Hand-over after the visit: four-wheeled sidewalk delivery robot

The customer builds small service robots from sheet metal and machined parts. It sells through dealers to restaurants and campus caterers, who are short of riders for the last two kilometres. It wants 1,000 robots a year.

**Cargo**
- 25 kg payload and 60 litres of room; one item of 380 × 380 × 270 mm must go in.
- The hold locks and opens by itself. Closing, it may push a hand with 100 N at most.

**Driving**
- 7 km/h, laden, and ramps of 20%.
- If power fails it stops within 1 m on the level, and stays put on the ramp.
- It turns round inside a 1.2 m circle.
- It survives a laden fall off a 150 mm kerb, and always keeps 75 mm under its body.

**Energy**
- 12 hours and 40 km on a charge, at 36 V to suit the dealers' chargers, drawing 130 W on average.
- Shop staff swap the pack by hand within a minute, and the computer keeps running.

**Size and surroundings**
- It stands in a 1,200 × 800 mm pallet place, however it was parked.
- 70 kg empty, for two people to lift into a van.
- Drivers must see something of it 1.1 m above the road.
- IP66, and −20 to +40 °C.

**Parts the customer supplies**
- Lidar, 100 mm across and 80 high, 0.7 kg, four M4 on a 70 mm circle. It must see all round, also during loading.
- Computer, 220 × 150 × 60 mm, 60 W.

**Limits**
- The customer's deburring drum takes nothing longer than 300 mm.
- Dealers have hand tools only, and want to change a wheel or any motor of the running gear without taking the body off.

---

## What the pavement asks

The pieces add up to about 80 kg, so I size for 105 kg laden, or 1,030 N.

- Ramp of 20%: 1,030 × 0.196 = 202 N, plus 21 N of rolling drag (coefficient 0.02), makes 223 N.
- Kerb fall: I estimate 3.7 kN on one wheel. A drop test must confirm it.

## Choosing the layout

| Question | Chosen | Rejected, and why |
|---|---|---|
| Turning on the spot | Each wheel on an arm that swings about an upright pivot | Four fixed wheels: scrub can take 0.7 × 1,030 × 0.33 = 238 Nm; the motors give 283 N × 0.297 m = 84 Nm continuously |
| Opening the hold | Roller shutter that runs forward and down behind the face | Lid hinged at its front edge: 449 mm long, it stands up to about 1.1 m and blinds the lidar at 771 to 851 mm |
| Swapping the pack | Drawer across the chassis, out to the left | Drawer out of the tail: it takes the room of the rear steering motor and drive boards |

The pivots stand at ±185 and ±330 mm. With the arms at 61° all four wheel axes meet in the middle, since atan(330/185) = 60.7°. The robot then spins without scrub, and crossed wheels also help it to stay parked.

## Two motors steer four arms

One crank a side works the nearer arm by a short rod and the farther one by a long, crossed rod, so the arms swing opposite ways. Four motors would add 4.5 kg.

The steering must hold while one wheel pushes alone at its 30 Nm peak: 30/0.127 × 0.112 = 26 Nm on its arm. At the outer limit of 65° the long rod's geometry raises that to 31 Nm at the crank. The motor gives 0.95 Nm × 40 × 0.95 = 36 Nm. If an arm jams just short of the crank's stop, the motor's 64 Nm peak loads the short rod with 64/0.0284 = 2,250 N; the gearbox output carries 3,200 N. Crank stops sit 3° past each limit.

Each arm turns on a hollow 30 mm kingpin in two taper roller bearings, held above and below by a C-shaped housing.

## A slide that doesn't stick

The wheel moves 20 mm up and down on a size 15 roller rail. Plain bushes of the same 69 mm length would stick: peak drive puts 236 N on the ground, 196 mm below the guide's middle, so each end presses with 670 N. At a friction of 0.15 that makes 201 N, more than the coil's 142 N.

The coil (5.8 N/mm) carries the empty robot, and a foam cushion inside it (6 N/mm, rising) takes payload and damps. The box's centre lies 125 mm behind the middle, so each rear wheel takes 85 N of payload and sinks 7 mm.

## Drive and brake inside the wheel

A hub motor needs no belt across the slide. The ramp asks 223 × 0.127/4 = 7.1 Nm a wheel; each gives 9 Nm at 167 rpm, which is 8 km/h on a 254 mm tyre. A spring-applied 10 Nm brake sits in each stator. Together they hold 315 N and stop the robot from 8 km/h in 2.22²/(2 × 3.0) = 0.82 m, once they have closed.

## The shutter

Twenty slats hook into each other, and their beads run in acetal tracks. Two sprockets of 31.8 mm pitch radius turn 2 Nm into 63 N. The seal drags about 10 N, and the hanging slats weigh about as much again. The worm gear locks the shutter, and a current limit keeps its push under 85 N. There is no safety edge, and the worm gear would hold a trapped hand, so at that limit the controller runs the closing shutter open again, unless the motor's encoder, counted with the hinges' play pushed together, puts the lead rail within 4 mm of its end, too narrow for a finger. The shut sensor can't decide this, as it watches the last slat and clears about 19 mm before the end.

## A day's energy

Rolling drag of 21 N takes 5.8 Wh/km, or about 7.7 from the battery at an estimated 75% efficiency. That is 26 W over 40 km in 12 hours. With 98 W for computer, sensors, lamps, brakes and boards the mean is 124 W. The 36 V, 48 Ah pack holds 1,728 Wh; 90% of that lasts 12.5 hours. A 58 Wh backup pack feeds the computer during a swap.

## Pieces and how they are made

| Pieces | Material | Process, and what it asks |
|---|---|---|
| Caps, side panels, hood | ASA, 3 mm | Thermoformed and routed; 1,000 a year don't justify injection tools this large. They need draft, which the side panels get from a tilted tool |
| Spine, deck, pan, frames | 5052, 2 to 4 mm | Laser-cut, folded, riveted; too long for the drum, so edges are brushed |
| Arms, housings, rims, side covers, pedestal | A356 | Gravity die cast, then machined at the seats |
| Kingpins, axles | 42CrMo4 | Turned, bearing seats ground |
| Levers, cranks | S355 | Laser-cut, broached; the cranks get a welded hub |
| Carriers, slats, battery rails | 6061, 6063 | Sawn from extrusions; carriers and slats are then milled |
| Tracks, guards; sprockets | Acetal | Laser-cut plate, with the tracks' grooves milled; moulded |
| Tyres | Natural rubber | Compression moulded; ribs key into the rim |
| Cargo box | HDPE | Rotomoulded, mouth routed |
| Pods, nose and pillar covers | ASA, PP | Injection moulded |

Motors, brakes, bearings, guides, latches, shaft seals, cameras and batteries are bought.

The side panels are fixed in the middle, and their ends slide 1.3 mm each way. ASA on aluminium moves 310 × 71 × 10⁻⁶ × 45 K = 1.0 mm.

## Leads and water

Each wheel motor's lead leaves through its hollow axle and rises in an arch to a plug on the outside of the spine, so it follows both steering and suspension. Rain from the slats runs into a gutter and a trough, and down six tubes to the road. Deck, spine and pan have one-way drains.

## Assembly and service

The spine comes first, with battery rails and nose covers. The four corners bolt on with arm and suspension, each through a plate inside the spine's wall, then drive boards, deck with steering motors, and pan. Levers, rods and wheels follow, then the upper frame with its shutter, side panels, doors, hood, cargo box and end caps.

A wheel comes off once its plug, lead clip and clamp are undone. A steering motor drops through a hatch in the spine's floor, once its crank is off. But the crank sits on top of the deck, and is reached only with an end cap off; the front one needs the display panel and drip shield off as well, the rear one the cargo box out. The cargo box comes out only behind the rear cap.

## Check against the brief

| Target | Verdict |
|---|---|
| 25 kg | Met at rest and driving: the rear springs sink 7 of 20 mm with the load in the middle of the hold, and one sinks about 12 mm with a 200 mm item in a rear corner; kerb case below |
| 60 l; 380 × 380 × 270 mm | Met: about 73 l; opening 442 × 425, height 311. For the large item the loose divider has to be lifted out |
| Locks and opens itself; push 100 N | Lock and opening met; the push, limited to 85 N by current, is to be tested, and so is the reversal at that limit, which has to free a trapped hand, or a finger just before the end, without a safety edge |
| 7 km/h; 20% ramp | Met: 8 km/h; 283 N against 223 N |
| Stop in 1 m; hold on ramp | Hold met: 315 N against 202 N. Stop to be tested: 0.82 m from 8 km/h, plus the brakes' closing time |
| 1.2 m circle | Met: 1.06 m while it spins, 1.11 m while the arms swing into the stance |
| 150 mm kerb | Missed by estimate: guide at an estimated 125% of its moment rating, as 170 and 90 Nm act about two axes at once. The guide must be rated for at least 1.5 × (170 + 90) = 390 Nm, as the fall's force is a guess, and needs a new arm and carrier, as the present ones have no room for a larger one; that adds weight. The spine's 4 mm wall alone would be near yield at the lower housing bolts, so a plate of the same 5052, also 4 mm thick, lies under their heads and takes half of the bending there; the drop test must confirm this too |
| 75 mm clearance | Not shown: about 87 mm, less what the tyres give, under the doors' lower edges on full bump. That leaves the tyres about 12 mm; their give has to be measured at that load and in the drop test |
| 12 h, 40 km, 130 W | Not shown: the estimate of 12.5 h and 124 W passes by only 4 to 5%, on a guessed efficiency and drag, and without ramps or steering. The draw has to be measured over 40 km; cold pack to be tested |
| One-minute swap, computer on | To be tested; the socket is bare while the pack is out, and needs a sprung flap against rain |
| Pallet place | Met: 1,016 × 726 mm at the worst wheel angles |
| 70 kg | Missed: about 80.7 kg. A weight budget must find 10.7 kg, plus what the larger guides add; until then the robot must drive into the van up a 20% ramp, not be lifted |
| Seen at 1.1 m | Met: flag to 1.26 m |
| Lidar sees all round | Nearly: the 6 mm flag rod hides about 1.6°. Any mast beside the lidar hides something: can the buyer accept this? |
| IP66 | Missed as drawn: the caps' feet are only lapped, with a 0.5 mm gap, and the side panels' feet lie dry on the deck beside the doors. The feet need lip seals that press on the deck, as their lap is too narrow for a flat gasket; how the lips pass the cap blocks and join at the seams has to be worked out, and then comes the test. Pedestal and lidar would let water in if they sat dry, so a 1 mm gasket lies under the pedestal and an O-ring under the lidar |
| −20 to +40 °C | To be tested |
| Wheel and steering motor service | Wheel met. Steering motor missed: an end cap must come off to reach its crank, and then the display panel and drip shield in front, or the cargo box at the rear. The crank needs its own bearing in the deck, and the motor a plug-in coupling, a mount that unscrews from below, as its screws now go in from the deck's top, and a plug in its lead at the hatch, as the one on the drive board is out of reach from there; the room for this has to be worked out |

Other doubts are the door gaskets' squeeze at the sills, lifting the backup pack out, up to 10 mm of lost motion in the slats' twenty hinges, and the lid driver's heat at its current limit. Each must be tried or measured on the first robot before release.

The model that follows doesn't have the larger guides with their arms and carriers, the lip seals under the shell's feet, the steering motors' new mounts and crank bearings, the flap over the battery socket, or the lower weight yet. These hold up its release.

design.py (build123d, millimetres) builds the pieces and their assembly, and ends with product, the parts list, where each made piece names the folder of its shop programs. Its other words: bodies: what moves as one, the first standing still; joins: how the copies of a body hold; joints: a tree, each at 0 in the pose drawn; stops: copies that meet at the end of a range; loops: pins that close a linkage; couples: gears, screws, belts and cables; followers: pushed along until they touch; springs: their two ends; cables: drawn only; order: each copy with the way it comes from, and how far; show: about six seconds of the product at work; slings: cloth or cord fast to two bodies; bends: pressed aside as the other moves; carries: the load of its use; yearly: how many are made in a year; spec: the ratings, loads, sizes and flows of such a product; drives: what moves each axis; tools: tool points with their payload. Part 1 of 5:

FILE: design.py
"""Four-wheeled sidewalk delivery robot, parked with its wheels in the spin stance. x right, y forward, z up."""
import functools
import math

from build123d import *


ADD, CUT, KEEP = Mode.ADD, Mode.SUBTRACT, Mode.INTERSECT
SIDES = (-1, 1)

# ---- Axes
PIVOT_X, PIVOT_Y = 185, 330          # kingpins
ARM, PILLAR = 112, 66                # from the kingpin to the tyre's middle and to the suspension pillar
WHEEL_R = 127
STEER, STEER_IN, STEER_OUT = 61, -35, 65   # arms as parked, and their limits; 0 runs straight
BUMP = 20                            # suspension travel each way
CRANK_AT, LEVER = (-60, 175), 55     # left steering crank; the right side is the left one turned half round
NEAR_LEVER, FAR_LEVER, CRANK_SPREAD = 48, -12, 135   # lever directions with straight wheels

# ---- Shell
HALF, LOW, TOP, WALL = 283, 283, 655, 3
TOP_R, LOW_R, CURL = 34, 20, 4       # edge radii; the lower edge stops CURL short of level
CAP_DRAFT, CAP_FALL, SEAM = 2.5, 1.5, 0.5
FRONT = dict(seam=328, depth=108, crown=1300, corner=62, lean=4)
REAR = dict(seam=325, depth=109, crown=2200, corner=58, lean=1)
MOUTH_X, MOUTH_REAR = 231, 346       # the opening over the lid
WINDOW_W, WINDOW_H, WINDOW_R, WINDOW_Z, WINDOW_T, WINDOW_LAP = 424, 242, 42, 490, 2, 7
SONAR_X, SONAR_D = 179, 20
FRONT_POD = dict(z=312, foot=409, w=60, h=42, r=16, skirt=17, high=31, nose=(34, 30, 13), blends=(14, 6))
REAR_POD = dict(z=320, foot=418, w=56, h=44, r=9, skirt=11, high=20, nose=(31, 29, 14), neck=(36, 33, 15))
POD_ROOT_R = 1.2                     # in the rear pod's inside corners
CAMERA_D, CAMERA_L, LONG_CAMERA_L = 20, 22, 42
NECK_D, NECK_FLAT, NECK_NUT = 16, 7, 19   # the M16 x 1 neck of cameras, sonars, stop switch and locks
WINDOW_PORTS = ((0, 575, 24), (53, 561, 14))   # x, z and bore of the glasses for camera and light sensor
TAIL_CAMERA_Z, FACE_CAMERA_Z, HOOD_CAMERA_Z, SIDE_CAMERA = 325, WINDOW_PORTS[0][1], 671, (270, 570)
GRILLE_AT, GRILLE_COUNT, GRILLE_PITCH, GRILLE_D = (266, 407), (9, 10), 6.5, 3
MARKER_AT, MARKER = (237, 615), (84, 8)
BUTTON_AT, BLANK_AT, BUTTON_D, BUTTON_NECK = (112, 579), (184, 579), 22, 19
STOP_X, STOP_TILT, STOP_POD, STOP_CAP, STOP_HOLE = 177, 42, (52, 35, 6), (46, 26, 10.5), (30, 18, 6)
VENT_AT, VENT_PITCH, VENT_D = (189, 379), 9, 2
DOOR_NOTCH, DOOR_SLOT = ((178, 297), (201, 283)), 4.5   # the slot lies along the top of a door's strip
BLOCK_W, PEG_IN, PEG_Z, LOW_BLOCK_Z = 20, 10, 520, 335   # bonded blocks
PANEL_BLOCKS_Y, PANEL_ANCHOR = (-310, 295), (0, LOW_BLOCK_Z)   # a side panel is fixed in its middle, and its ends slide as it warms
SLIDE_BUSH, PANEL_PLAY = (7, 2.2, 14, 1.2), 1.3   # diameter and length of the sleeve and of its flange, and its way each side
SEAM_LAP, SEAM_SEAL_T = 3.7, 1.5     # the strip behind a seam, on which the cap slides
NOTCH_LAP, NOTCH_SEAL_T = 7, 4       # the lip behind a door's slot, which is bonded to the panel
CAP_BLOCKS, CAP_SCREW_IN, CAP_PEG_UP = ((18, 15), (14, 29)), 17.5, 24   # from the seam: front and rear cap, lower and upper block
BRACKET, BRACKET_SCREWS, BRACKET_RIVETS = (20, 3, 42), (8.5, 14.5), (12.5, 5.5)   # on the side frames, under the upper blocks
# Hood sections: height, half width, rear, front, fullness ahead and behind
HOOD = ((648, 259, 95, 391, 4.6, 14), (656, 248, 104, 387, 4.6, 14), (668, 224, 120, 380, 4, 7), (693, 152, 166, 365, 2.6, 2.8), (714, 73, 207, 353, 2, 2))
HOOD_LOW, HOOD_TOP = 655.5, 714
HOOD_SEAL_TOP, HOOD_SEAL_PRESS, HOOD_TAPE_HALF = 660, 0.6, MOUTH_X + 1   # a lip and a tape close the gap under its edge
HOOD_TAPE, HOLDER_SEAL, HOLDER_SEAL_PRESS = 10, (30, 4), 1   # a collar stands on that tape, and closes the hood's notch round the camera holder
HOOD_BROWS = ((361, HOOD_CAMERA_Z, 26), (150, 655, 37))   # y, z, radius of the swellings over its two cameras
BROW_BLEND, BROW_SEAT = 25, 21       # the front camera sits on a spot face
HOOD_CAMERA_Y = HOOD_BROWS[0][0] + math.sqrt(HOOD_BROWS[0][2] ** 2 - (NECK_D / 2 + 1) ** 2)
LIDAR_Y, LIDAR_D, LIDAR_H, LIDAR_BOLTS = 280, 100, 80, 35
PEDESTAL_R, PEDESTAL_H, PILLAR_R, PILLAR_H = (65, 53), 56.2, 48, 60
PEDESTAL_GASKET, PEDESTAL_GAP = 1, 0.8   # free and squeezed
LIDAR_RING, LIDAR_GROOVE = 43, (2.7, 1.5)   # middle radius of the O-ring under the lidar; width and depth of its groove
FLAG_AT, FLAG_LEAN, FLAG_TURN, FLAG_FOOT, FLAG_ROD, FLAG_CLIPS, CLIP_L = (-162, 156, 685), 12, 48, (40, 48), 505, (10, 150), 16

DECK_Z, DECK_T, DECK_HALF, DECK_FRONT, DECK_REAR = 280, 3, 272, 424, 422
SPINE_HALF, SPINE_Z, SPINE_T, SPINE_FRONT, SPINE_REAR, SPINE_LIP = 126, 142, 4, 366, -386, 96
PAN_Z, PAN_FOOT, PAN_HEAD, PAN_FLANGE, PAN_END = 110, 112, 200, 225, 214
SHEET = 2
HINGE_X, HINGE_Z, HINGE_HALF, DOOR_SLOPE, DOOR_SWING, DOOR_TAIL, DOOR_FACE = 223, 115, 100, 20, 67, 7, 279.5
STRAP_Y, STRAP_W, STRAP_T, STRAP_X, STRAP_Z, STRAP_EYE = 140, 10, 1, (189, 246), (238, 254), 7   # the stay of a door, screwed through an eye in each end
STRAP_WASHER = (4.3, 9, 0.8)         # ISO 7089 M4
SILL_X, SILL_T, SILL_UP, GASKET_T, GASKET_GAP = (178, 194.5), 1.5, (26, 38), 4, 2.7   # the door shuts on a sill above its hinge
DOOR_RIB, DOOR_RIB_UP = (15, 1.5, 300), 108
DOOR_TAPE, DOOR_TAPE_BEVEL = (2 * DOOR_NOTCH[0][0] + 20, 8, 10), (5, 7)
NOSE_W, NOSE_H, NOSE_DEPTH, NOSE_WALL, NOSE_BOSSES = (254, 272), 138, (13, 30), 2.5, (85, 35)
FRAME_X, FRAME_TOP, FRAME_REAR, FRAME_FRONT, FRAME_FOOT = 251, 644, -368, 354, 226   # upper frame
FLOOR_Z, FLOOR_T, BULKHEAD_Y, DISPLAY_Y, LID_FRAME_Z = 316, 3, 152, 368, 646
BOX_W, BOX_L, BOX_H, BOX_Y, BOX_WALL = 475, 527, 300, -125, 3
BOX_DRAIN = (-212, -366)             # the box is rinsed in place
DIVIDER_W, DIVIDER_H, DIVIDER_WING, DIVIDER_T = 430, 230, 60, 2
BUFFER_X, BUFFER_Y, BUFFER_Z = 150, (-325, 0), 410   # rubber buffers round the box
POSTS, POST_D = [(-80, -355), (80, -355), (0, -125), (0, 125)], 12   # under the cargo floor
BATTERY_X, BATTERY_HALF, BATTERY_Z = (-215, 85), 95, (154, 256)
WEDGE_Y, WEDGE_Z, WEDGE_T = 40, (158, 176), 10   # the left door holds the battery in its socket
BOARD_AT, BOARD, BOARD_HOLES = ((-72, 278), (0, 278), (72, 278)), (68, 100), (20, 46)   # drive boards
POWER_AT, POWER, POWER_HOLES = (-145, 400), (140, 100), (65, 45)
EYES_Z, EYES = 495, (300, 130)
COMPUTER_AT, COMPUTER, COMPUTER_FEET = (80, 440), (220, 150, 60), (95, 60)
LID_MOTOR_X, CHARGER = -120, (190, 170, 24)
LATCH_X, LATCH_BACK, LATCH_BOLT, LATCH_THROW, STRIKE_STUDS, RELEASE_AT = 261, 33, (7, -11), 11.9, (34, 269.5), (235, 255)
RIVET_HOLE, CLINCH_HOLE = 4.2, 5.4
MAIN_SWITCH_AT, MAIN_SWITCH_D, MAIN_SWITCH_L, RISER_H = (190, 240), 22, 34, 4   # in the pan's rear wall; fuse box and backup battery stand off the floor
BOARD_HATCH, HATCH_RIM = ((-92, 92), (224, 336)), (5, 3)   # in the deck over the drive boards
VALVE_D, DECK_VALVES, SPINE_VALVES, PAN_VALVES = 10, [(-170, 392), (170, 392)], [(0, 346), (0, -360)], [(-150, -15), (150, 15)]   # one-way drains
PIN_PRESS = 0.02                     # undersize reamers for m6 dowel pins

# ---- Plugs, in each board's own frame
DRIVE_PLUGS = dict(power=(-23, -7), motor=(0, 42), hall=(-13, -36), can=(13, -36), halt=(-20.5, -35), encoder=(-29, -36), brake=(29.5, -37))
POWER_PLUGS = dict(sonar=(50, -42), tail=(32, -42), feed=(12, -42), backup=(-6, -42), coil=(-22, -42), halt=(-30, -42), stop=(-38, -42), can=(-53, -42),
                   markers=(52, 42), button=(36, 42), locks=(20, 42), lid=(2, 42), ends=(-16, 42), eyes=(-34, 42), computer=(-52, 42))
EYES_PLUG = (0, -59)

# ---- Pivot and suspension, inside
HOUSING_Z, JAW_Z, HOUSING_R, HOUSING_BACK, HOUSING_BOLTS, HOUSING_DOWELS = (132, 280), (163, 253), 33, 12, (18, (167, 251)), (190, 228)
JAW_POCKET = ((-52, -34), (-26, 26))
WALL_PLATE = (54, 103, 4)            # doubles the spine's wall under a housing's bolt heads
KINGPIN_D, KINGPIN_BORE, KINGPIN_Z, KINGPIN_HEX, CROSS_PIN_Z = 30, 18, (134, 309), 26, 176
KINGPIN_HOLLOW = (24, 266)           # it is drilled wider up to the upper bearing
LOCKNUT_H, RING_Z, RING_BORE, RING_FLAT, RING_D = 9, 305, 22, 10.3, 44   # the encoder's ring sits on a pilot of the kingpin, clear of the nut
PIVOT_BEARING, PIVOT_BEARINGS_Z, CAGE_ROOM = (30, 55, 17), (137, 262), (48, 3)   # 32006 X and its abutment sizes
PIVOT_SEAL, SEAL_LIP_D, ARM_RING_D = (42, 4), 37, 35
SEAT_PRESS = 0.04                    # the cups in their housing, P7
LEVER_Z, LEVER_T, EYE_H, ROD_FROM, ROD_D, CRANK_BORE, KEYWAY = 287, 8, 8, 30, 14, 16, (5, 10.3)
EYE_SPACER = 6                       # lifts the rods and their nuts clear of cranks and levers
CRANK_HUB, CRANK_H, CRANK_R = 30, 20, (18, 12)
OVERTRAVEL = 3                       # a crank meets its stop this far past either limit, short of the long rod's dead centre and of the pan
CRANK_STOP_FACE, CRANK_STOP_BACK, CRANK_STOP_T, CRANK_STOP_HOLES = (44, 55), (54, 36), 8, (54, 32)   # along the crank's flank; rear corner; radius and angle of the screws
CRANK_STOP_TURN = NEAR_LEVER + CRANK_SPREAD / 2 + 180 - (STEER_IN + STEER_OUT) / 2
GEARBOX_SIDE, GEARBOX_PILOT, GEARBOX_BOLTS = 62, 50, 34
HATCH, HATCH_HOLE, HATCH_GASKET, HATCH_GAP = 90, 68, 1.5, 1.2   # in the spine's floor, under each steering motor
WASHER_D, WASHER_T = 22, 2           # ISO 7094 M6
ARM_Z, ARM_STEP, ARM_BARREL, ARM_DRAFT, ARM_STOCK = (166, 250), (45, 226), 28, 1.5, 1.2
EAR_R, CHEEK_X, LUG_TOP = 11.5, (50, 53), 182   # the arm ends in an ear over the spring and a lug between the stops, each on a cheek
SHUT_OFF = 3.5                       # lean of the faces on which a tool's halves shut
# A size 15 roller profile rail guide, ISO 12090-1: its flanged block on the arm, its rail on the carrier
GUIDE_FACE, GUIDE_Z, GUIDE_H, GUIDE_HOLES, GUIDE_THREAD = 40, 196, 24, (19, 15), 10.5
GUIDE_FLANGE, GUIDE_BODY = (47, 45, 7), (33.5, 69, 19.7)
GUIDE_SEAT_W, GUIDE_RELIEF = 47.2, 2.5   # the arm's channel, and how far its corner under the ear is cleared for the flange
GUIDE_RAIL, GUIDE_RAIL_L, GUIDE_RAIL_PITCH = 15, 110, 60
RAIL_SEAT_W = 15.3                   # the rail is screwed to the seat's floor, and clears its walls
STOP_AT, STOP_D, STOP_T = (PILLAR, -31.5), 8, 7   # the rings are hard, so that a kerb can't drive the carrier into the guide's block
CARRIER_X, CARRIER_HALF, CARRIER_Z, CLAMP_SCREWS, CLAMP_T, SLEEVE_SCREWS = (48, 80), 38.5, (121, 139), ((56, 72), 13), 8, (20, 132)
UPRIGHT_X, UPRIGHT_HALF, UPRIGHT_TOP = (62.5, 76), 14, 243
UPRIGHT_TAPER, UPRIGHT_SINK = (180, 214), 11   # below its taper the upright's back is flush with the foot, and the rail's screw is sunk
UPRIGHT_RELIEF, ROOT_R, FLANK_R = GUIDE_FACE + GUIDE_H + 0.8, 2.5, (8, 3)   # its root is rounded toward the rail, the stop and the spring
SPRING_AT, SPRING_D, SPRING_WIRE, SPRING_Z, SPRING_FREE, SPRING_COILS = (PILLAR, 28), 22, 2.6, (142, 220), 102.5, 11
SPRING_SPIGOT, PEG_D = (16.4, 3), 6
CUSHION_D = 15                       # the coil carries the empty robot; this cushion inside it takes load and bumps, and damps
SLEEVE_Z, SLEEVE_HALF, SLEEVE_DEEP, SLEEVE_WALL = (103, 254), 43, 34, 2.2
CLAMP_WAY = (22, 113)                # half width and top of the opening under the cover, for the axle's clamp

# ---- Wheel, along its own z with the cap at +z
RIM_R, RIM_BORE, BEAD, RIM_FACE, COVER_T, COVER_BOLTS, COVER_SCREWS = 76, 68, 22, 27, 3.5, 72, 6
TYRE_HALF, TYRE_STRETCH, TYRE_HOLES, TYRE_RINGS, TREAD_GROOVES = 28, 3, 36, ((103, 9.5), (90, 6.5)), (-13, -4.5, 4.5, 13)
FLUTES, FLUTE_R, FLUTE_DEEP, FLUTE_END = 12, 12, 3.2, 20   # in the rim; the tyre's ribs lie in them
AXLE_D, AXLE_BORE, AXLE_END, AXLE_FLAT, AXLE_NOTCH, AXLE_STOP_D = 17, 10, -55, 7, (-52, -31), 15
AXLE_PORT, PORT_D, WAVE_SPRING = -5.6, 6.5, 0.8
WHEEL_BEARING, WHEEL_SEAT, AXLE_SEAL_D = (17, 40, 12), 39.98, 28   # 6203 in an N7 seat
STATOR_R, STATOR_BORE, STATOR_Z, STATOR_TEETH, ROTOR_Z, ROTOR_POLES = 60, 38, (-11, 17), 18, (-12, 18), 20
STATOR_PIN = (34.3, -6)              # radius and z of the foot of the pin that keys the stator
HUB_WEB, HUB_BOSS_D, HUB_TOP = 2, 30, 8
BRAKE_D, BRAKE_TOP, BRAKE_DISC_Z, BRAKE_FLATS, BRAKE_BOLTS, BRAKE_LEAD = 70, 19.5, (11.5, 17.5), 46, 26, (-24, 0)
BRAKE_PLATE_T, BRAKE_HUB_R = 2, 27.5
LEAD_D, SOCKET_AT, SOCKET_D, SOCKET_L, PLUG_OUT = 8, (222, 168), 20, 18, (22, 24)   # a motor's lead, and its plug on the spine
LEAD_CLIP, CLIP_SCREW, LEAD_SCREWS = (41, 52, 160), 10.5, [(21, 135), (31, 135)]   # in the arm's frame: the clip holds the lead upright
HALL_R, HALL_ARC, HALL_PLUG = (38, 60.5), (-57, 77), 45
HALL_ANGLES, HALL_AT, HALL_BODY, HALL_PITCH = (-50, 10, 70), 59, (1.5, 4, 3.2), 1.27   # TO-92 latches in three slot mouths, 120 electrical degrees apart
COIL_END = 4

# ---- Roller lid
SLAT_PITCH, SLATS, LEAD_W, SLAT_HALF, PIN_HALF, BEAD_R = 25, 20, 32, 229, 245, 2.5
OPENING_X, OPENING_Y = 222, (-341, 108)
LID_Z, LID_Y, LID_TRAVEL, BEND_Y, BEND_R, TRACK_END, TRACK_REAR = 637, -314, 434, 278, 60, 327, -358
LID_LIP_T, LID_LIP_LEAN = 0.6, 20    # the seal's lip leans outward, so it bends on the shutter and drags little
CORD_D, CORD_AT = 2.5, (3.85, 2.8)   # the seal in each hinge, behind and above the bead
RAIL_CHANNEL, RAIL_FLOOR, RAIL_RIB = (7.4, 24), -2.6, 7.3   # the lead rail is a gutter too: it takes what the seal wipes off, and drains the shut lid
TRACK_T, GROOVE_W, GROOVE_DEEP, TRACK_Z = 12, 6, 7.3, (621.5, 645.5)
SPROCKET_TEETH, SPROCKET_X, SPROCKET_PIN, SHAFT_HEX, JOURNAL_D = 8, 232, -4, 10, 8
SPROCKET_R = SPROCKET_TEETH * SLAT_PITCH / 2 / math.pi
SHAFT_AT = (LID_Y + SLATS * SLAT_PITCH, LID_Z - SPROCKET_R)

# ---- Rain runs off the slats' ends into a gutter, and from there down six tubes to the road
GUTTER_X, GUTTER_Y, GUTTER_Z, GUTTER_T, GUTTER_FLANGE = 237, (-357, 144.5), (623.5, 631), 1.5, 3.5   # inside of the channel
GUTTER_EAR, SPOUT_X, SPOUT_END = ((222, 258), (-396, -367)), (165, 195), 162
SHIELD_HALF, SHIELD_T, SHIELD_Z, SHIELD_LIP = 238, 0.8, (337, 532, 548, 562), 8   # over the front bay: foot, eaves, ridge, top
TROUGH_Y, TROUGH_Z, TROUGH_T = (317, 348), (316, 336, 356), 1.5   # under the open shutter: floor, front lip, rear lip
DRAIN_D, DRAIN_END, FRONT_DRAIN = 16, 278, (241, 332.5)
LONG_DRAIN_D, LONG_DRAIN_X, LONG_DRAIN_Y = 10, 249.5, (-375, -387.5)   # two a side, slim enough to pass between the box and the rear cap's blocks


def sin(degrees):
    return math.sin(math.radians(degrees))


def cos(degrees):
    return math.cos(math.radians(degrees))


def tan(degrees):
    return math.tan(math.radians(degrees))


def polar(r, angle, about=(0, 0)):
    return about[0] + r * cos(angle), about[1] + r * sin(angle)


def ring_of(r, count, start=0, about=(0, 0)):
    return [polar(r, start + 360 * k / count, about) for k in range(count)]


def corners(half, about=(0, 0)):
    return [(about[0] + a * half[0], about[1] + b * half[1]) for a in SIDES for b in SIDES]


# ---- Hole patterns that two pieces share
SPINE_RIVETS = [(s * 106, y) for s in SIDES for y in (-355, -305, -262, -125, 125, 262, 305, 345)]
PAN_RIVETS = corners((150, 213)) + corners((212, 213))
FRAME_RIVETS_X, FRAME_RIVETS_Y = 237, (-280, -95, 95, 280)
FLOOR_RIVETS = [(y, 304) for y in (-290, -90, 120)]
BULKHEAD_RIVETS = [(BULKHEAD_Y + 15, z) for z in (350, 545)]
DISPLAY_FOOT_SCREWS = [(s * 65, DISPLAY_Y - 14) for s in SIDES]
DISPLAY_HEAD_SCREWS = [(s * 65, 631) for s in SIDES]
RAIL_RIVETS_X, RAIL_RIVETS_Y = (-95, 60), 84
HINGE_RIVETS_Y, HINGE_RIVETS_OUT = (-60, 60), 18
LID_SCREWS = [(y, 626) for y in (-345, -175, 0, 165)]
TRACK_PLAY = 2                       # a track is fixed by the last of these, at its sprocket, and slides at the others as it warms
TRACK_SCREWS = [(BEND_Y + BEND_R - 10, z) for z in (350, 555)]
GUARD_SCREWS = [(BEND_Y + BEND_R + 9.5, z) for z in (350, 570)]
PANEL_SCREWS = [(y, z) for y in PANEL_BLOCKS_Y for z in (LOW_BLOCK_Z, PEG_Z)]
GEARMOTOR_SCREWS = ring_of(GEARBOX_BOLTS, 4, 45)
CRANK_STOP_SCREWS = [polar(CRANK_STOP_HOLES[0], CRANK_STOP_TURN + s * CRANK_STOP_HOLES[1], CRANK_AT) for s in SIDES]
HATCH_SCREWS = corners((39, 39))
BRAKE_SCREWS = ring_of(BRAKE_BOLTS, 3, 90)
GUIDE_SCREWS = corners(GUIDE_HOLES, (0, GUIDE_Z))
UPRIGHT_SCREWS = [(0, GUIDE_Z + s * GUIDE_RAIL_PITCH / 2) for s in SIDES]
LID_MOTOR_SCREWS = corners((13, 20), (LID_MOTOR_X, 596))
EYES_HOLES = corners((144, 59)) + corners((25, 59))
EYES_SCREWS = [(x, EYES_Z + z) for x, z in EYES_HOLES]
BOARD_SCREWS = [(s * x, s * y) for s in SIDES for at in BOARD_AT for x, y in corners(BOARD_HOLES, at)]
SOCKET_SCREWS = [(100, s * 30) for s in SIDES]
CHARGER_SCREWS = corners((85, 75))
BACKUP_SCREWS = [(152, y) for y in (-85, -15)]
CONTACTOR_SCREWS = [(152, y) for y in (40, 80)]
SILL_RIVETS = [(185, y) for y in (-70, 0, 70)]
LOCK_SCREWS = [(LATCH_X, s * 9) for s in SIDES]
STRAP_SCREWS, STRAP_STUD = [(s * (STRAP_X[1] - STRAP_EYE), s * STRAP_Y) for s in SIDES], (STRAP_Y, STRIKE_STUDS[1])
TROUGH_SCREWS = [(TROUGH_Y[0] - 3, z) for z in (TROUGH_Z[0] + 4, TROUGH_Z[2] - 4)]
SHIELD_HEAD_SCREWS, SHIELD_FOOT_SCREWS = ([(s * 150, z) for s in SIDES] for z in (556, 342))
FRONT_DRAINS, REAR_DRAINS = [(s * FRONT_DRAIN[0], FRONT_DRAIN[1]) for s in SIDES], [(s * LONG_DRAIN_X, y) for s in SIDES for y in LONG_DRAIN_Y]
ENCODER_SCREWS = [(PIVOT_X + 43, PIVOT_Y + s * 7) for s in SIDES]
HOLDER_SCREWS = [(0, y) for y in (124, 138)]
HOLDER_Y = (HOLDER_SCREWS[0][1] - 6, HOLDER_SCREWS[1][1] + 6)
MAST = ring_of(PILLAR_R, 4, 45, (0, LIDAR_Y))
SHUT_SENSOR, OPEN_SENSOR, ANTENNA_AT, TAIL_HOLE = (-70, 200), (-45, 342), (75, 215), (150, -404)
FRONT_LANE = 354                     # cables come down here, ahead of the open shutter


# ---- Sketches
def outline(*points):
    """A polygon; a third number rounds that corner."""
    with BuildSketch() as s:
        Polygon(*[p[:2] for p in points], align=None)
        for radius in {p[2] for p in points if len(p) > 2}:
            spots = [Vector(p[:2]) for p in points if p[2:] == (radius,)]
            fillet([v for v in s.vertices() if any((Vector(v) - p).length < 1e-5 for p in spots)], radius)
    return s.sketch


def both_sides(*points):
    """The points of a right half, and their mirror images."""
    return [*points, *[(-p[0], *p[1:]) for p in points[::-1]]]


def oblong(w, h, r=0, at=(0, 0)):
    with BuildSketch() as s:
        with Locations(at):
            RectangleRounded(w, h, r) if r else Rectangle(w, h)
    return s.sketch


def span(a, b, r=0):
    return oblong(abs(a[1] - a[0]), abs(b[1] - b[0]), r, (sum(a) / 2, sum(b) / 2))


def slot(length, width, at=(0, 0), angle=0):
    with BuildSketch() as s:
        with Locations(at):
            SlotOverall(length, width, rotation=angle)
    return s.sketch


def discs(d, points=((0, 0),)):
    with BuildSketch() as s:
        with Locations(*points):
            Circle(d / 2)
    return s.sketch


def hexagon(flats, turn=0):
    with BuildSketch() as s:
        RegularPolygon(flats / 2, 6, major_radius=False, rotation=turn)
    return s.sketch


def neck_hole(at=(0, 0)):
    """For a threaded neck, whose flat lies upward."""
    with BuildSketch() as s:
        add(discs(NECK_D + 0.2, [at]))
        add(oblong(NECK_D, 4, at=(at[0], at[1] + NECK_FLAT + 2.2)), mode=CUT)
        fillet(s.vertices().group_by(Axis.Y)[-1], 3)
    return s.sketch


def angle_section(leg, wall):
    return outline((0, 0), (leg, 0), (leg, wall), (wall, wall), (wall, leg), (0, leg))


def belt(*circles):
    """The outline of a band laid round circles (x, y, r), listed anticlockwise."""
    pairs = list(zip(circles, circles[1:] + circles[:1]))
    normals = [math.degrees(math.atan2(b[1] - a[1], b[0] - a[0]) - math.acos((a[2] - b[2]) / math.dist(a[:2], b[:2]))) for a, b in pairs]
    with BuildSketch() as s:
        with BuildLine():
            for (a, b), before, normal in zip(pairs, normals[-1:] + normals, normals):
                CenterArc(a[:2], a[2], before, (normal - before) % 360)
                Line(polar(a[2], normal, a), polar(b[2], normal, b))
        make_face()
    return s.sketch


def folded(t, *points):
    """The section of sheet of thickness t along a middle line, bent at an inner radius of t."""
    with BuildSketch() as s:
        with BuildLine():
            FilletPolyline(*points, radius=1.5 * t)
        trace(line_width=t)
    return s.sketch


# ---- Features. Sketches lie in (y, z) across x, (x, z) across y and (x, y) across z.
def pad(axis, sketch, start, end, mode=ADD, taper=0):
    plane = {"x": Plane.YZ.offset(start), "y": Plane.XZ.offset(-start), "z": Plane.XY.offset(start)}[axis]
    way = Vector(*[math.copysign(axis == a, end - start) for a in "xyz"])
    extrude(plane * sketch, abs(end - start), dir=way, taper=taper, mode=mode)


def bore(axis, d, points, start, end):
    pad(axis, discs(d, points), start, end, CUT)


def lead_in(d, points, mouth, way, size=0.5):
    """Chamfers on the mouths of bores along z; way points out of the piece."""
    for x, y in points:
        add(Solid.make_cone(d / 2 + size, d / 2 - 0.1, size + 0.1, Plane((x, y, mouth), z_dir=(0, 0, -way))), mode=CUT)


def brick(x, y, z, mode=ADD):
    pad("z", span(x, y), *z, mode)


def spun(*profile, mode=ADD):
    """A profile of (radius, z) revolved about z."""
    revolve(Plane.XZ * outline(*profile), Axis.Z, mode=mode)


def blind(axis, d, points, mouth, floor):
    """Tapped blind holes, which end in the tap drill's point."""
    bore(axis, d, points, mouth, floor)
    way, core = math.copysign(1, floor - mouth), {3: 2.5, 4: 3.3, 5: 4.2, 6: 5, 8: 6.8}[d]
    bore(axis, core, points, floor, floor + way * d / 2)


# ================================================================ Shell
@functools.cache
def wall_section(w):
    """The shell's cross section, w under its outer face."""
    return outline(*both_sides((HALF - w, LOW - CURL + w, LOW_R - w), (HALF - w, TOP - w, TOP_R - w)))


@functools.cache
def end_skin(w, seam, depth, crown, corner, lean):
    """An end of the shell as a solid, w under its outer face, facing +y and running on 40 behind its seam."""
    side, back = HALF - w / cos(CAP_DRAFT), -40
    with BuildSketch() as plan:
        with Locations((0, depth - crown)):
            Circle(crown - w)
        add(outline(*both_sides((side - back * tan(CAP_DRAFT), back), (side - 200 * tan(CAP_DRAFT), 200))), mode=KEEP)
        fillet(plan.vertices().group_by(Axis.Y)[-1], corner - w)
    with BuildPart() as p:
        extrude(Pos(0, seam, LOW) * Rot(lean, 0, 0) * Pos(0, 0, -50) * plan.sketch, 500, dir=(0, -sin(lean), cos(lean)))
        seam_top = seam - (TOP - LOW) * tan(lean) * (lean > 1)
        roof = [(y, TOP - w - (y - seam_top) * tan(CAP_FALL)) for y in (500, 200)]
        pad("x", outline((200, LOW - CURL + w), (500, LOW - CURL + w), *roof), -400, 400, KEEP)
        for level, radius in ((-1, TOP_R), (0, LOW_R)):
            fillet(p.faces().sort_by(Axis.Z)[level].edges().sort_by(Axis.Y)[1:], radius - w)
    return p.part


def front_seam(z):
    return FRONT["seam"] - (z - LOW) * tan(FRONT["lean"])


def pod_hole(pod, x):
    return oblong(pod["w"] + 0.1, pod["h"] + 0.1, pod["r"] + 0.05, (x, pod["z"]))


def hood_opening():
    return span((-190, 190), (250, 362), 20)


def mouth_notch():
    return span((-MOUTH_X, MOUTH_X), (300, MOUTH_REAR), 5)


def make_front_cap():
    with BuildPart() as p:
        add(end_skin(0, **FRONT))
        add(end_skin(WALL, **FRONT), mode=CUT)
        pad("x", outline((front_seam(LOW) + SEAM, LOW + SEAM), (500, LOW + SEAM), (500, 700), (front_seam(700) + SEAM, 700)), -400, 400, KEEP)
        pad("y", oblong(WINDOW_W, WINDOW_H, WINDOW_R, (0, WINDOW_Z)), 380, 450, CUT)
        for s in SIDES:
            pad("y", pod_hole(FRONT_POD, s * SONAR_X), 380, 450, CUT)
        pad("z", hood_opening(), 645, 660, CUT)
    return p.part


def stop_hole():
    return oblong(*STOP_HOLE, (-STOP_X, 641))


def vent_holes():
    return [(VENT_AT[0] + k * VENT_PITCH, VENT_AT[1]) for k in (-1, 0, 1)]


def make_rear_cap():
    """Drawn facing +y like the front cap, and turned half round in the robot."""
    with BuildPart() as p:
        add(end_skin(0, **REAR))
        add(end_skin(WALL, **REAR), mode=CUT)
        brick((-400, 400), (REAR["seam"] + SEAM, 500), (LOW + SEAM, 700), KEEP)
        pad("z", mouth_notch(), 645, 660, CUT)
        bore("z", VENT_D, vent_holes(), 645, 660)
        for s in SIDES:
            pad("y", pod_hole(REAR_POD, s * SONAR_X), 380, 450, CUT)
        pad("y", neck_hole((0, TAIL_CAMERA_Z)), 380, 450, CUT)
        pad("y", stop_hole(), 380, 450, CUT)
    return p.part


def stop_pod_body(w):
    """The stop switch's seat as a solid, w under its outer face; the cap's edge touches z = 0 along x."""
    wide, deep, high = STOP_POD
    with BuildPart() as p:
        pad("z", oblong(wide - 2 * w, deep - 2 * w, 9 - w), high - w, -high, taper=-3)
        fillet(p.faces().sort_by(Axis.Z)[-1].edges(), 3 - w)
    return p.part


def make_stop_pod():
    """It stands on the outside of the cap, so a blow on the switch only presses it down."""
    with BuildPart() as p:
        add(stop_pod_body(0))
        add(stop_pod_body(2.5), mode=CUT)
        bore("x", 2 * TOP_R + 0.5, [(0, -TOP_R)], -40, 40)
        pad("z", neck_hole(), 1, STOP_POD[2], CUT)
    return p.part


def side_panel_outline():
    (a, high), (b, low) = DOOR_NOTCH
    rear = -REAR["seam"] + SEAM
    return outline((rear, low), (-b, low), (-a, high, 8), (a, high, 8), (b, low), (front_seam(low) - SEAM, low), (front_seam(670) - SEAM, 670), (rear, 670))


def grille_holes():
    (across, high), (y, z) = GRILLE_COUNT, GRILLE_AT
    return [(y + (i - (across - 1) / 2) * GRILLE_PITCH, z + (j - (high - 1) / 2) * GRILLE_PITCH) for j in range(high) for i in range(across)]


def side_panel(side):
    with BuildPart() as p:
        pad("y", wall_section(0), -340, 340)
        pad("y", wall_section(WALL), -340, 340, CUT)
        pad("x", side_panel_outline(), side * MOUTH_X, side * 300, KEEP)
        through = side * 270, side * 300
        pad("x", neck_hole(SIDE_CAMERA), *through, CUT)
        bore("x", GRILLE_D, grille_holes(), *through)
        pad("x", slot(*MARKER, MARKER_AT), *through, CUT)
        if side < 0:
            bore("x", BUTTON_NECK + 0.2, [BUTTON_AT, BLANK_AT], *through)
    return p.part


def make_left_panel():
    return side_panel(-1)


def make_right_panel():
    return side_panel(1)


def flag_boss(w):
    with BuildPart() as p:
        spun((0, -w), (14.5 - 0.58 * w, -w, 6 - w), (29 - 0.58 * w, -25 - w), (0, -25 - w))
    return p.part


def hood_section(z, half, rear, front, ahead, behind):
    points = []
    for angle in [135 + 7.5 * k for k in range(48)]:
        n = ahead if sin(angle) > 0 else behind
        r = (abs(cos(angle)) ** n + abs(sin(angle)) ** n) ** (-1 / n)
        points.append(Vector(half * r * cos(angle), (front + rear) / 2 + (front - rear) / 2 * r * sin(angle), z))
    return points


def lofted(sections):
    return Solid.make_loft([Wire([Edge.make_spline(points, periodic=True, parameters=list(range(len(points) + 1)))]) for points in sections])


@functools.cache
def hood_skin(w):
    """The hood as a solid, w under its outer face."""
    sections = [hood_section(*row) for row in HOOD]
    flank = lofted(sections).faces().filter_by(GeomType.BSPLINE)[0]
    under = lambda point, normal: point - (normal + Vector(0, 0, 1)) * w / (1 + normal.Z)
    dome = lofted([[under(point, flank.normal_at(point)) for point in points] for points in sections])
    boss = flag_boss(w)
    with BuildPart() as p:
        add(dome)
        for y, z, radius in HOOD_BROWS:
            with Locations((0, y, z)):
                Sphere(radius - w)
        fillet(p.faces().filter_by(GeomType.SPHERE).edges().filter_by(GeomType.BSPLINE), BROW_BLEND + w)
        add(Pos(*FLAG_AT) * boss)
    return p.part


def holder_arch(more=0, corner=2):
    foot = LID_FRAME_Z + SHEET + 2
    return belt((0, HOOD_CAMERA_Z, 12.5 + more), *[(s * (15 - corner), foot, corner + more) for s in SIDES])


def make_hood():
    with BuildPart() as p:
        add(hood_skin(0))
        add(hood_skin(WALL), mode=CUT)
        brick((-300, 300), (50, 450), (600, HOOD_LOW), CUT)
        bore("z", 50, [(0, LIDAR_Y)], 700, 720)
        bore("z", 6.6, MAST + [FLAG_AT[:2]], 670, 720)
        pad("y", neck_hole((0, HOOD_CAMERA_Z)), 375, 400, CUT)
        bore("y", BROW_SEAT, [(0, HOOD_CAMERA_Z)], HOOD_CAMERA_Y, 400)
        pad("y", holder_arch(0.5, 7), 90, 150, CUT)
    return p.part


def window_radius():
    return FRONT["crown"] - WALL - WINDOW_T


def window_ports():
    """Place and bore of each port in the window's own frame."""
    return [((-x, (z - WINDOW_Z) / cos(FRONT["lean"])), d) for x, z, d in WINDOW_PORTS]


def make_window():
    """Curved about its own y, touching z = 0 with its hollow side; bonded behind the face."""
    r, half = window_radius(), WINDOW_W / 2 + WINDOW_LAP
    with BuildPart() as p:
        pad("y", discs(2 * (r + WINDOW_T), [(0, -r)]), -200, 200)
        bore("y", 2 * r, [(0, -r)], -200, 200)
        pad("z", oblong(2 * half, WINDOW_H + 2 * WINDOW_LAP, WINDOW_R + WINDOW_LAP), -50, 10, KEEP)
        for at, d in window_ports():
            bore("z", d + 0.3, [at], -10, 10)
    return p.part


def pod_body(w, pod):
    """A sensor pod as a solid, w under its outer face; a rear pod's nose stands on a flat plinth."""
    plinth = [(*pod["neck"], pod["skirt"] + 1 - w)] if "neck" in pod else []
    shapes = ((pod["w"], pod["h"], pod["r"], 0), (pod["w"] - 0.4, pod["h"] - 0.4, pod["r"] - 0.2, pod["skirt"] - (w if plinth else 0.4 * w)), *plinth, (*pod["nose"], pod["high"] - w))
    with BuildPart() as p:
        loft([Pos(0, 0, z) * oblong(a - 2 * w, b - 2 * w, r - w) for a, b, r, z in shapes], ruled=True)
        for (*_, z), radius in zip(shapes[1:], pod.get("blends", ())):
            fillet(p.edges().filter_by_position(Axis.Z, z - 0.01, z + 0.01).filter_by(Plane.XY), radius - w)
        if plinth and w:
            _, shoulder, _, tip = p.edges().filter_by(Plane.XY).group_by(Axis.Z)
            fillet(shoulder + tip, POD_ROOT_R)
    return p.part


def sensor_pod(pod):
    with BuildPart() as p:
        add(pod_body(0, pod))
        add(pod_body(2, pod), mode=CUT)
        bore("z", NECK_D + 0.2, [(0, 0)], 0, pod["high"])
    return p.part


def make_front_pod():
    return sensor_pod(FRONT_POD)


def make_rear_pod():
    return sensor_pod(REAR_POD)


BLOCK_DEEP, BLOCK_THREAD = HALF - WALL - FRAME_X - SHEET, 11


def panel_block_section():
    """x runs inward from the shell; the peg hole lies at y = 0."""
    return outline((0, -20), (4, -20), (4, -6, 2), (BLOCK_DEEP, -6), (BLOCK_DEEP, 6), (4, 6, 2), (4, 20), (0, 20)) - discs(5.5, [(PEG_IN, 0)])


def make_panel_block():
    section = panel_block_section()
    with BuildPart() as p:
        pad("z", section, -BLOCK_W / 2, BLOCK_W / 2)
        blind("x", 5, [(0, 0)], BLOCK_DEEP, BLOCK_DEEP - BLOCK_THREAD)
    return p.part


def cap_block_section():
    near, far = CAP_SCREW_IN - 5, CAP_SCREW_IN + 5
    return outline((0, -6), (near, -6, 2), (near, -CAP_PEG_UP), (far, -CAP_PEG_UP), (far, 6, 2), (4, 6, 2), (4, 16), (0, 16))


def make_cap_block():
    with BuildPart() as p:
        pad("z", cap_block_section(), -BLOCK_W / 2, BLOCK_W / 2)
        bore("z", 4 - PIN_PRESS, [(PEG_IN, 0)], -BLOCK_W, BLOCK_W)
        blind("y", 5, [(CAP_SCREW_IN, 0)], -CAP_PEG_UP, -CAP_PEG_UP + 12)
    return p.part


def make_cap_bracket():
    """Stock angle: x runs out from the side frame, y down."""
    leg, wall, length = BRACKET
    with BuildPart() as p:
        pad("z", angle_section(leg, wall), -length / 2, length / 2)
        bore("y", 6.6, [(BRACKET_SCREWS[0], s * BRACKET_SCREWS[1]) for s in SIDES], 0, wall)
        bore("x", RIVET_HOLE, [(BRACKET_RIVETS[0], s * BRACKET_RIVETS[1]) for s in SIDES], 0, wall)
    return p.part


def pedestal_casting(stock=0):
    (foot, head), high = PEDESTAL_R, PEDESTAL_H
    slope = (foot - head) / high
    with BuildPart() as p:
        spun((foot + slope * stock, -stock), (head - slope * stock, high + stock), (0, high + stock), (0, high - 6), (head - 3.2, high - 6, 3), (foot - 4.5 + slope * stock, -stock))
        for spot in ring_of(PILLAR_R, 4, 45):
            with Locations((*spot, (high - 3 - stock) / 2)):
                Cone(7.5 - 0.04 * stock, 9.7, high - 3 + stock)
        spun((foot + slope * stock, -stock), (head - slope * stock, high + stock), (90, high + stock), (90, -stock), mode=CUT)
    return p.part


def make_pedestal():
    with BuildPart() as p:
        add(pedestal_casting())
        blind("z", 6, ring_of(PILLAR_R, 4, 45), 0, 14)
        bore("z", 4.5, ring_of(LIDAR_BOLTS, 4), 40, PEDESTAL_H)
        bore("z", 24, [(0, 0)], 40, PEDESTAL_H)
        wide, deep = LIDAR_GROOVE
        pad("z", discs(2 * LIDAR_RING + wide) - discs(2 * LIDAR_RING - wide), PEDESTAL_H, PEDESTAL_H - deep, CUT)
    return p.part


def make_pedestal_gasket():
    """It lies under the pedestal's rim and its four bosses."""
    with BuildPart() as p:
        pad("z", discs(2 * PEDESTAL_R[0]) - discs(80), 0, PEDESTAL_GASKET)
        bore("z", 6.6, ring_of(PILLAR_R, 4, 45), 0, PEDESTAL_GASKET)
    return p.part


def make_hood_plate():
    with BuildPart() as p:
        pad("z", discs(120), 0, HOOD_TOP - WALL - LID_FRAME_Z - SHEET - PILLAR_H)
        bore("z", 60, [(0, 0)], 0, 5)
        bore("z", 6.6, ring_of(PILLAR_R, 4, 45), 0, 5)
    return p.part


def make_camera_holder():
    top = LID_FRAME_Z + SHEET
    with BuildPart() as p:
        pad("y", holder_arch(), *HOLDER_Y)
        pad("y", neck_hole((0, HOOD_CAMERA_Z)), 100, 160, CUT)
        blind("z", 4, HOLDER_SCREWS, top, top + 8)
    return p.part


def make_flag():
    """x runs out from the rod, y along it from its tip."""
    with BuildPart() as p:
        pad("z", outline((5, 2), (5, -172, 3), (22, -178, 10), (98, -100, 16), (98, -8, 16), (72, 28, 12)), -0.5, 0.5)
    return p.part


def flag_clip_section():
    return discs(9) + span((0, 15), (0.55, 2.1)) - discs(6.1)


def make_flag_clip():
    section = flag_clip_section()
    with BuildPart() as p:
        pad("z", section, -CLIP_L / 2, CLIP_L / 2)
    return p.part


# ================================================================ Chassis
def cap_block_spot(end, z):
    """Where a cap's block is bonded with its peg hole at height z, on the right side of a cap that faces +y."""
    seam, from_seam = front_seam(z + 10) if end is FRONT else end["seam"], CAP_BLOCKS[end is REAR][z == PEG_Z]
    behind = from_seam + (z + 10 - LOW) * tan(end["lean"]) * (end is REAR)
    return HALF - WALL - 0.07 - behind * tan(CAP_DRAFT), seam + from_seam


def cap_screws(end, z=LOW + CAP_PEG_UP):
    x, y = polar(-CAP_SCREW_IN, CAP_DRAFT, cap_block_spot(end, z))
    return [(s * x, y if end is FRONT else -y) for s in SIDES]


BRACKET_Z = PEG_Z - CAP_PEG_UP
BRACKETS_Y = [y - math.copysign(BRACKET_SCREWS[1], y) for end in (FRONT, REAR) for _, y in cap_screws(end, PEG_Z)[:1]]
BRACKET_HOLES = [(y + s * BRACKET_RIVETS[1], BRACKET_Z - BRACKET_RIVETS[0]) for y in BRACKETS_Y for s in SIDES]
ACCESS_D = 11                        # a driver reaches the caps' upper screws through the deck

def make_deck():
    with BuildSketch() as plan:
        with BuildLine():
            for tip, sag in ((DECK_FRONT, 29), (-DECK_REAR, -17)):
                ThreePointArc((-DECK_HALF, tip - sag), (0, tip), (DECK_HALF, tip - sag))
            for s in SIDES:
                Line((s * DECK_HALF, DECK_FRONT - 29), (s * DECK_HALF, 17 - DECK_REAR))
        make_face()
        fillet(plan.vertices(), 52)
    z = DECK_Z, DECK_Z + DECK_T
    with BuildPart() as p:
        pad("z", plan.sketch, *z)
        bore("z", PIVOT_SEAL[0], corners((PIVOT_X, PIVOT_Y)), *z)   # seats of the seals over the upper bearings
        for s in SIDES:
            bore("z", GEARBOX_PILOT + 0.3, [(s * CRANK_AT[0], s * CRANK_AT[1])], *z)
            bore("z", 5.5, [(s * (CRANK_AT[0] + x), s * (CRANK_AT[1] + y)) for x, y in GEARMOTOR_SCREWS], *z)
            bore("z", 6.4, [(s * x, s * y) for x, y in CRANK_STOP_SCREWS], *z)
            pad("z", span(BOARD_HATCH[0], [s * y for y in BOARD_HATCH[1]], 10), *z, CUT)
            pad("z", span((s * 132, s * 220), (-194, 194), 15), *z, CUT)   # cable ways to the side bays
            bore("z", 4.5, [(s * x, y) for x, y in LOCK_SCREWS], *z)
            bore("z", 3.4, [(s * x, y) for x, y in ENCODER_SCREWS], *z)
            bore("z", RIVET_HOLE, [(s * FRAME_RIVETS_X, y) for y in FRAME_RIVETS_Y], *z)
        pad("z", span((-90, 90), (-113, 113), 15), *z, CUT)
        bore("z", RIVET_HOLE, SPINE_RIVETS + PAN_RIVETS, *z)
        bore("z", CLINCH_HOLE, DISPLAY_FOOT_SCREWS, *z)
        bore("z", 4.5, POSTS + STRAP_SCREWS, *z)
        bore("z", 5.5, cap_screws(FRONT) + cap_screws(REAR), *z)
        bore("z", ACCESS_D, cap_screws(FRONT, PEG_Z) + cap_screws(REAR, PEG_Z), *z)
        bore("z", DRAIN_D + 0.5, FRONT_DRAINS + [BOX_DRAIN], *z)
        bore("z", LONG_DRAIN_D + 0.5, REAR_DRAINS, *z)
        bore("z", VALVE_D, DECK_VALVES, *z)
        bore("z", 8, [TAIL_HOLE], *z)
    return p.part


def nose_screws():
    return corners(NOSE_BOSSES, (0, DECK_Z - 0.5 - NOSE_H / 2))


def make_spine():
    t, mid = SPINE_T, SPINE_T / 2
    flat, floor, relief = SPINE_HALF - 2 * t, SPINE_Z + mid, 2 * t + 2
    wide, lip = SPINE_HALF - t - 0.5, DECK_Z - t - 0.5
    end_wall = outline(*both_sides((wide, SPINE_Z + relief), (wide, lip, t), (SPINE_LIP - 0.5, lip), (SPINE_LIP - 0.5, DECK_Z - 0.5)))
    with BuildPart() as p:
        pad("x", folded(t, (SPINE_REAR + mid, lip), (SPINE_REAR + mid, floor), (SPINE_FRONT - mid, floor), (SPINE_FRONT - mid, lip)), 3 - flat, flat - 3)
        brick((-flat, flat), (SPINE_REAR + relief, SPINE_FRONT - relief), (SPINE_Z, SPINE_Z + t))
        pad("y", end_wall, SPINE_FRONT, SPINE_FRONT - t)
        pad("y", end_wall, SPINE_REAR, SPINE_REAR + t)
        for s in SIDES:
            wall = s * (SPINE_HALF - mid)
            pad("y", folded(t, (s * (flat - 1), floor), (wall, floor), (wall, DECK_Z - mid), (s * SPINE_LIP, DECK_Z - mid)), SPINE_REAR, SPINE_FRONT)
            for end, way in ((SPINE_FRONT, -1), (SPINE_REAR, 1)):   # corner reliefs
                brick((s * (flat - 3), s * 130), (end, end + way * relief), (SPINE_Z, SPINE_Z + relief), CUT)
        across = -SPINE_HALF, SPINE_HALF
        bore("x", 9, [(s * PIVOT_Y + a * HOUSING_BOLTS[0], z) for s in SIDES for a in SIDES for z in HOUSING_BOLTS[1]], *across)
        bore("x", 6.3, [(s * PIVOT_Y, z) for s in SIDES for z in HOUSING_DOWELS], *across)
        pad("x", span((-108, 108), (120, BATTERY_Z[1] + 3), 5), -130, -flat + 2, CUT)   # the battery's way
        pad("x", span((-100, 100), (172, 250), 8), flat, 130, CUT)
        bore("x", SOCKET_D + 0.2, [(s * SOCKET_AT[0], SOCKET_AT[1]) for s in SIDES], *across)
        bore("y", 4.8, nose_screws(), SPINE_REAR, SPINE_FRONT)
        z = SPINE_Z, SPINE_Z + t
        pad("z", span((-98, 75), (-66, 66), 15), *z, CUT)
        for s in SIDES:   # hatches
            at = s * CRANK_AT[0], s * CRANK_AT[1]
            pad("z", oblong(HATCH_HOLE, HATCH_HOLE, 6, at), *z, CUT)
            bore("z", CLINCH_HOLE, [(at[0] + x, at[1] + y) for x, y in HATCH_SCREWS], *z)
        bore("z", 4.2, BOARD_SCREWS, *z)
        bore("z", 5.5, SOCKET_SCREWS, *z)
        bore("z", VALVE_D, SPINE_VALVES, *z)
        bore("z", RIVET_HOLE, [(x, s * RAIL_RIVETS_Y) for x in RAIL_RIVETS_X for s in SIDES], *z)
        bore("z", RIVET_HOLE, SPINE_RIVETS, DECK_Z - t, DECK_Z)
    return p.part


def make_hatch():
    with BuildPart() as p:
        pad("z", oblong(HATCH, HATCH, 6), 0, SHEET)
        bore("z", 4.5, HATCH_SCREWS, 0, SHEET)
    return p.part


def make_hatch_gasket():
    with BuildPart() as p:
        pad("z", oblong(HATCH, HATCH, 6) - oblong(HATCH_HOLE, HATCH_HOLE, 6), 0, HATCH_GASKET)
        bore("z", 4.5, HATCH_SCREWS, 0, HATCH_GASKET)
    return p.part


def door_inside(z):
    """x of the shut door's sloping inner face."""
    return HINGE_X + 3 / cos(DOOR_SLOPE) + (z - HINGE_Z) * tan(DOOR_SLOPE)


def pan_half(z):
    return PAN_FOOT + (z - PAN_Z - 1) * (PAN_HEAD - PAN_FOOT) / (DECK_Z - PAN_Z - SHEET)


PAN_SLOPE = math.degrees(math.atan(pan_half(1) - pan_half(0)))


def on_pan(x, z):
    """A place on the outside of the pan's rear wall."""
    return Pos(x, -pan_half(z), z) * Rot(90 + PAN_SLOPE, 0, 0) * Pos(0, 0, SHEET / 2)


def make_pan():
    low, high = PAN_Z + SHEET / 2, DECK_Z - SHEET / 2
    length = math.hypot(PAN_HEAD - PAN_FOOT, high - low)
    up = lambda z: (z - low) * length / (high - low)
    with BuildPart() as p:
        pad("x", folded(SHEET, *both_sides((PAN_FOOT, low), (PAN_HEAD, high), (PAN_FLANGE, high))[3:], (PAN_FOOT, low), (PAN_HEAD, high), (PAN_FLANGE, high)), -DECK_HALF, DECK_HALF)
        for s in SIDES:
            wall = Plane((0, s * PAN_FOOT, low), x_dir=(1, 0, 0), z_dir=(0, low - high, s * (PAN_HEAD - PAN_FOOT)))
            for e in SIDES:
                edge = [(PAN_END, -5), (PAN_END, up(116)), (door_inside(124) - 3, up(124)), (DECK_HALF, up(249)), (300, up(249)), (300, -5)]
                extrude(wall * outline(*[(e * x, v) for x, v in edge]), 5, both=True, mode=CUT)
            extrude(wall * span((-SPINE_HALF - 1, SPINE_HALF + 1), (up(SPINE_Z - 1), 230), 5), 30, both=True, mode=CUT)
            brick((s * PAN_END, s * 300), (-PAN_FOOT, PAN_FOOT), (PAN_Z, PAN_Z + 5), CUT)
            extrude(Rot(0, 0, 90 - 90 * s) * on_pan(*RELEASE_AT) * neck_hole(), 5, both=True, mode=CUT)
            bore("z", RIVET_HOLE, [(s * x, y) for x, y in SILL_RIVETS], PAN_Z, PAN_Z + SHEET)
        extrude(on_pan(*MAIN_SWITCH_AT) * discs(MAIN_SWITCH_D + 0.3), 5, both=True, mode=CUT)
        z = PAN_Z, PAN_Z + SHEET
        bore("z", VALVE_D, PAN_VALVES, *z)
        pad("z", oblong(CHARGER[0] - 40, CHARGER[1] - 30, 10), *z, CUT)   # the charging coil looks through here
        bore("z", 4.5, CHARGER_SCREWS + BACKUP_SCREWS + CONTACTOR_SCREWS, *z)
        bore("z", RIVET_HOLE, [(s * (HINGE_X - HINGE_RIVETS_OUT), y) for s in SIDES for y in HINGE_RIVETS_Y], *z)
        bore("z", RIVET_HOLE, PAN_RIVETS, DECK_Z - SHEET, DECK_Z)
    return p.part


# On the right door's inner face: x runs along the hinge, y up the slope from the hinge's level, z outward.
DOOR_PLANE = Plane((HINGE_X + 3 * cos(DOOR_SLOPE), 0, HINGE_Z - 3 * sin(DOOR_SLOPE)), x_dir=(0, 1, 0), z_dir=(cos(DOOR_SLOPE), 0, -sin(DOOR_SLOPE)))


def on_door(up, out=0):
    """Half the pan's width, plus out, at that distance up the door."""
    return pan_half(DOOR_PLANE.origin.Z + up * cos(DOOR_SLOPE)) + out, up


def make_door():
    foot = DOOR_PLANE.from_local_coords((0, -DOOR_TAIL, SHEET / 2))
    face = DOOR_FACE - SHEET / 2
    knee = foot.Z + (face - foot.X) / tan(DOOR_SLOPE)
    wide, up = on_door(146, 3)
    with BuildPart() as p:
        pad("y", folded(SHEET, (foot.X, foot.Z), (face, knee), (face, DECK_Z)), -wide, wide)
        for s in SIDES:
            half, low = on_door(2, 2)
            extrude(DOOR_PLANE * outline((s * 106, -20), (s * 106, -DOOR_TAIL), (s * half, low), (s * wide, up), (s * 220, up), (s * 220, -20)), 5, both=True, mode=CUT)
        extrude(DOOR_PLANE * discs(RIVET_HOLE, [(y, HINGE_RIVETS_OUT) for y in HINGE_RIVETS_Y]), 5, both=True, mode=CUT)
        bore("x", 4, [(s * STRIKE_STUDS[0], STRIKE_STUDS[1]) for s in SIDES] + [STRAP_STUD], DOOR_FACE - SHEET, DOOR_FACE)
    return p.part


def make_door_rib():
    """Stock angle, which carries the latch's pull out to the door's corners."""
    leg, wall, length = DOOR_RIB
    with BuildPart() as p:
        pad("z", angle_section(leg, wall), -length / 2, length / 2)
    return p.part


def sill_section():
    foot = PAN_Z + SHEET + SILL_T / 2
    lip = [DOOR_PLANE.from_local_coords((0, up, -GASKET_GAP - SILL_T / 2)) for up in SILL_UP]
    return folded(SILL_T, *[(x, foot) for x in SILL_X], *[(p.X, p.Z) for p in lip])


def sill_half(z):
    return pan_half(z) - 1.8


def make_door_sill():
    """Its ends are mitred to the pan's walls and bedded in sealer."""
    with BuildPart() as p:
        pad("y", sill_section(), -PAN_HEAD, PAN_HEAD)
        pad("x", outline(*both_sides(*[(sill_half(z), z) for z in (100, 160)])), 150, 250, KEEP)
        bore("z", RIVET_HOLE, SILL_RIVETS, PAN_Z, PAN_Z + 5)
    return p.part


def make_door_gasket():
    """A U that lies on the sill and on the edges of the pan's walls."""
    low, high = SILL_UP[0] + 1, SILL_UP[1] - 1
    with BuildPart() as p:
        pad("z", outline(*both_sides(on_door(high, -10), on_door(145, -10), on_door(145, 2), on_door(low, 2))), -GASKET_T, 0)
    return p.part


def make_battery_wedge():
    """y is up, and x points out to the door."""
    tip = -BATTERY_X[0] - 1
    with BuildPart() as p:
        pad("z", outline(*[(door_inside(z), z) for z in WEDGE_Z], *[(tip, z, 2) for z in WEDGE_Z[::-1]]), -WEDGE_T / 2, WEDGE_T / 2)
    return p.part


def make_door_strip():
    (a, high), (b, low) = DOOR_NOTCH
    with BuildPart() as p:
        top = (a + DOOR_SLOT * (b - a) / (high - low) - 3, high - DOOR_SLOT, 8)
        pad("z", outline(*both_sides((188, 255, 8), (230, low - 1.2, 1), (b - 1, low - 1.2), top)), 0, WALL)
    return p.part


@functools.cache
def nose_body(w):
    """A nose cover as a solid, w under its outer face; y is up, and it stands on z = 0."""
    low, high = -NOSE_H / 2, NOSE_H / 2
    face = lambda y: sum(NOSE_DEPTH) / 2 + y * (NOSE_DEPTH[1] - NOSE_DEPTH[0]) / NOSE_H - w
    with BuildPart() as p:
        pad("z", outline(*both_sides((NOSE_W[0] / 2 - w, low + w, 16 - w), (NOSE_W[1] / 2 - w, high - w, 16 - w))), 0, 36, taper=3)
        pad("x", outline((-90, face(-90)), (90, face(90)), (90, 60), (-90, 60)), -150, 150, CUT)
        fillet(p.faces().sort_by(SortBy.AREA)[-2:].sort_by(Axis.Z)[-1].edges(), 10 - w)
    return p.part


def make_nose_cover():
    with BuildPart() as p:
        add(nose_body(0))
        add(nose_body(NOSE_WALL), mode=CUT)
        for x, y in corners(NOSE_BOSSES):
            high = sum(NOSE_DEPTH) / 2 + y * (NOSE_DEPTH[1] - NOSE_DEPTH[0]) / NOSE_H - 1.5
            pad("z", discs(7.2, [(x, y)]), 0, high, taper=-0.6)
            pad("z", discs(3.4, [(x, y)]), 0, high - 1.2, CUT, 0.6)
    return p.part


def rail_section():
    """In y and z, for the rail ahead of the battery."""
    y, z, floor = BATTERY_HALF, BATTERY_Z[0], SPINE_Z + SPINE_T
    return outline((y - 19, floor), (y + 9, floor), (y + 9, z + 12), (y + 1, z + 12), (y + 1, z + 9), (y + 6, z + 9), (y + 6, z), (y + 1, z), (y + 1, floor + 3), (y - 19, floor + 3))


def rail(side):
    with BuildPart() as p:
        pad("x", rail_section(), side * BATTERY_X[0], side * BATTERY_X[1])
        bore("z", RIVET_HOLE, [(side * x, RAIL_RIVETS_Y) for x in RAIL_RIVETS_X], SPINE_Z, BATTERY_Z[0])
    return p.part


def make_front_rail():
    return rail(1)


def make_rear_rail():
    return rail(-1)


def lid_holes():
    return discs(4.5, LID_SCREWS[-1:]) + [slot(4.5 + 2 * TRACK_PLAY, 4.5, at) for at in LID_SCREWS[:-1]]
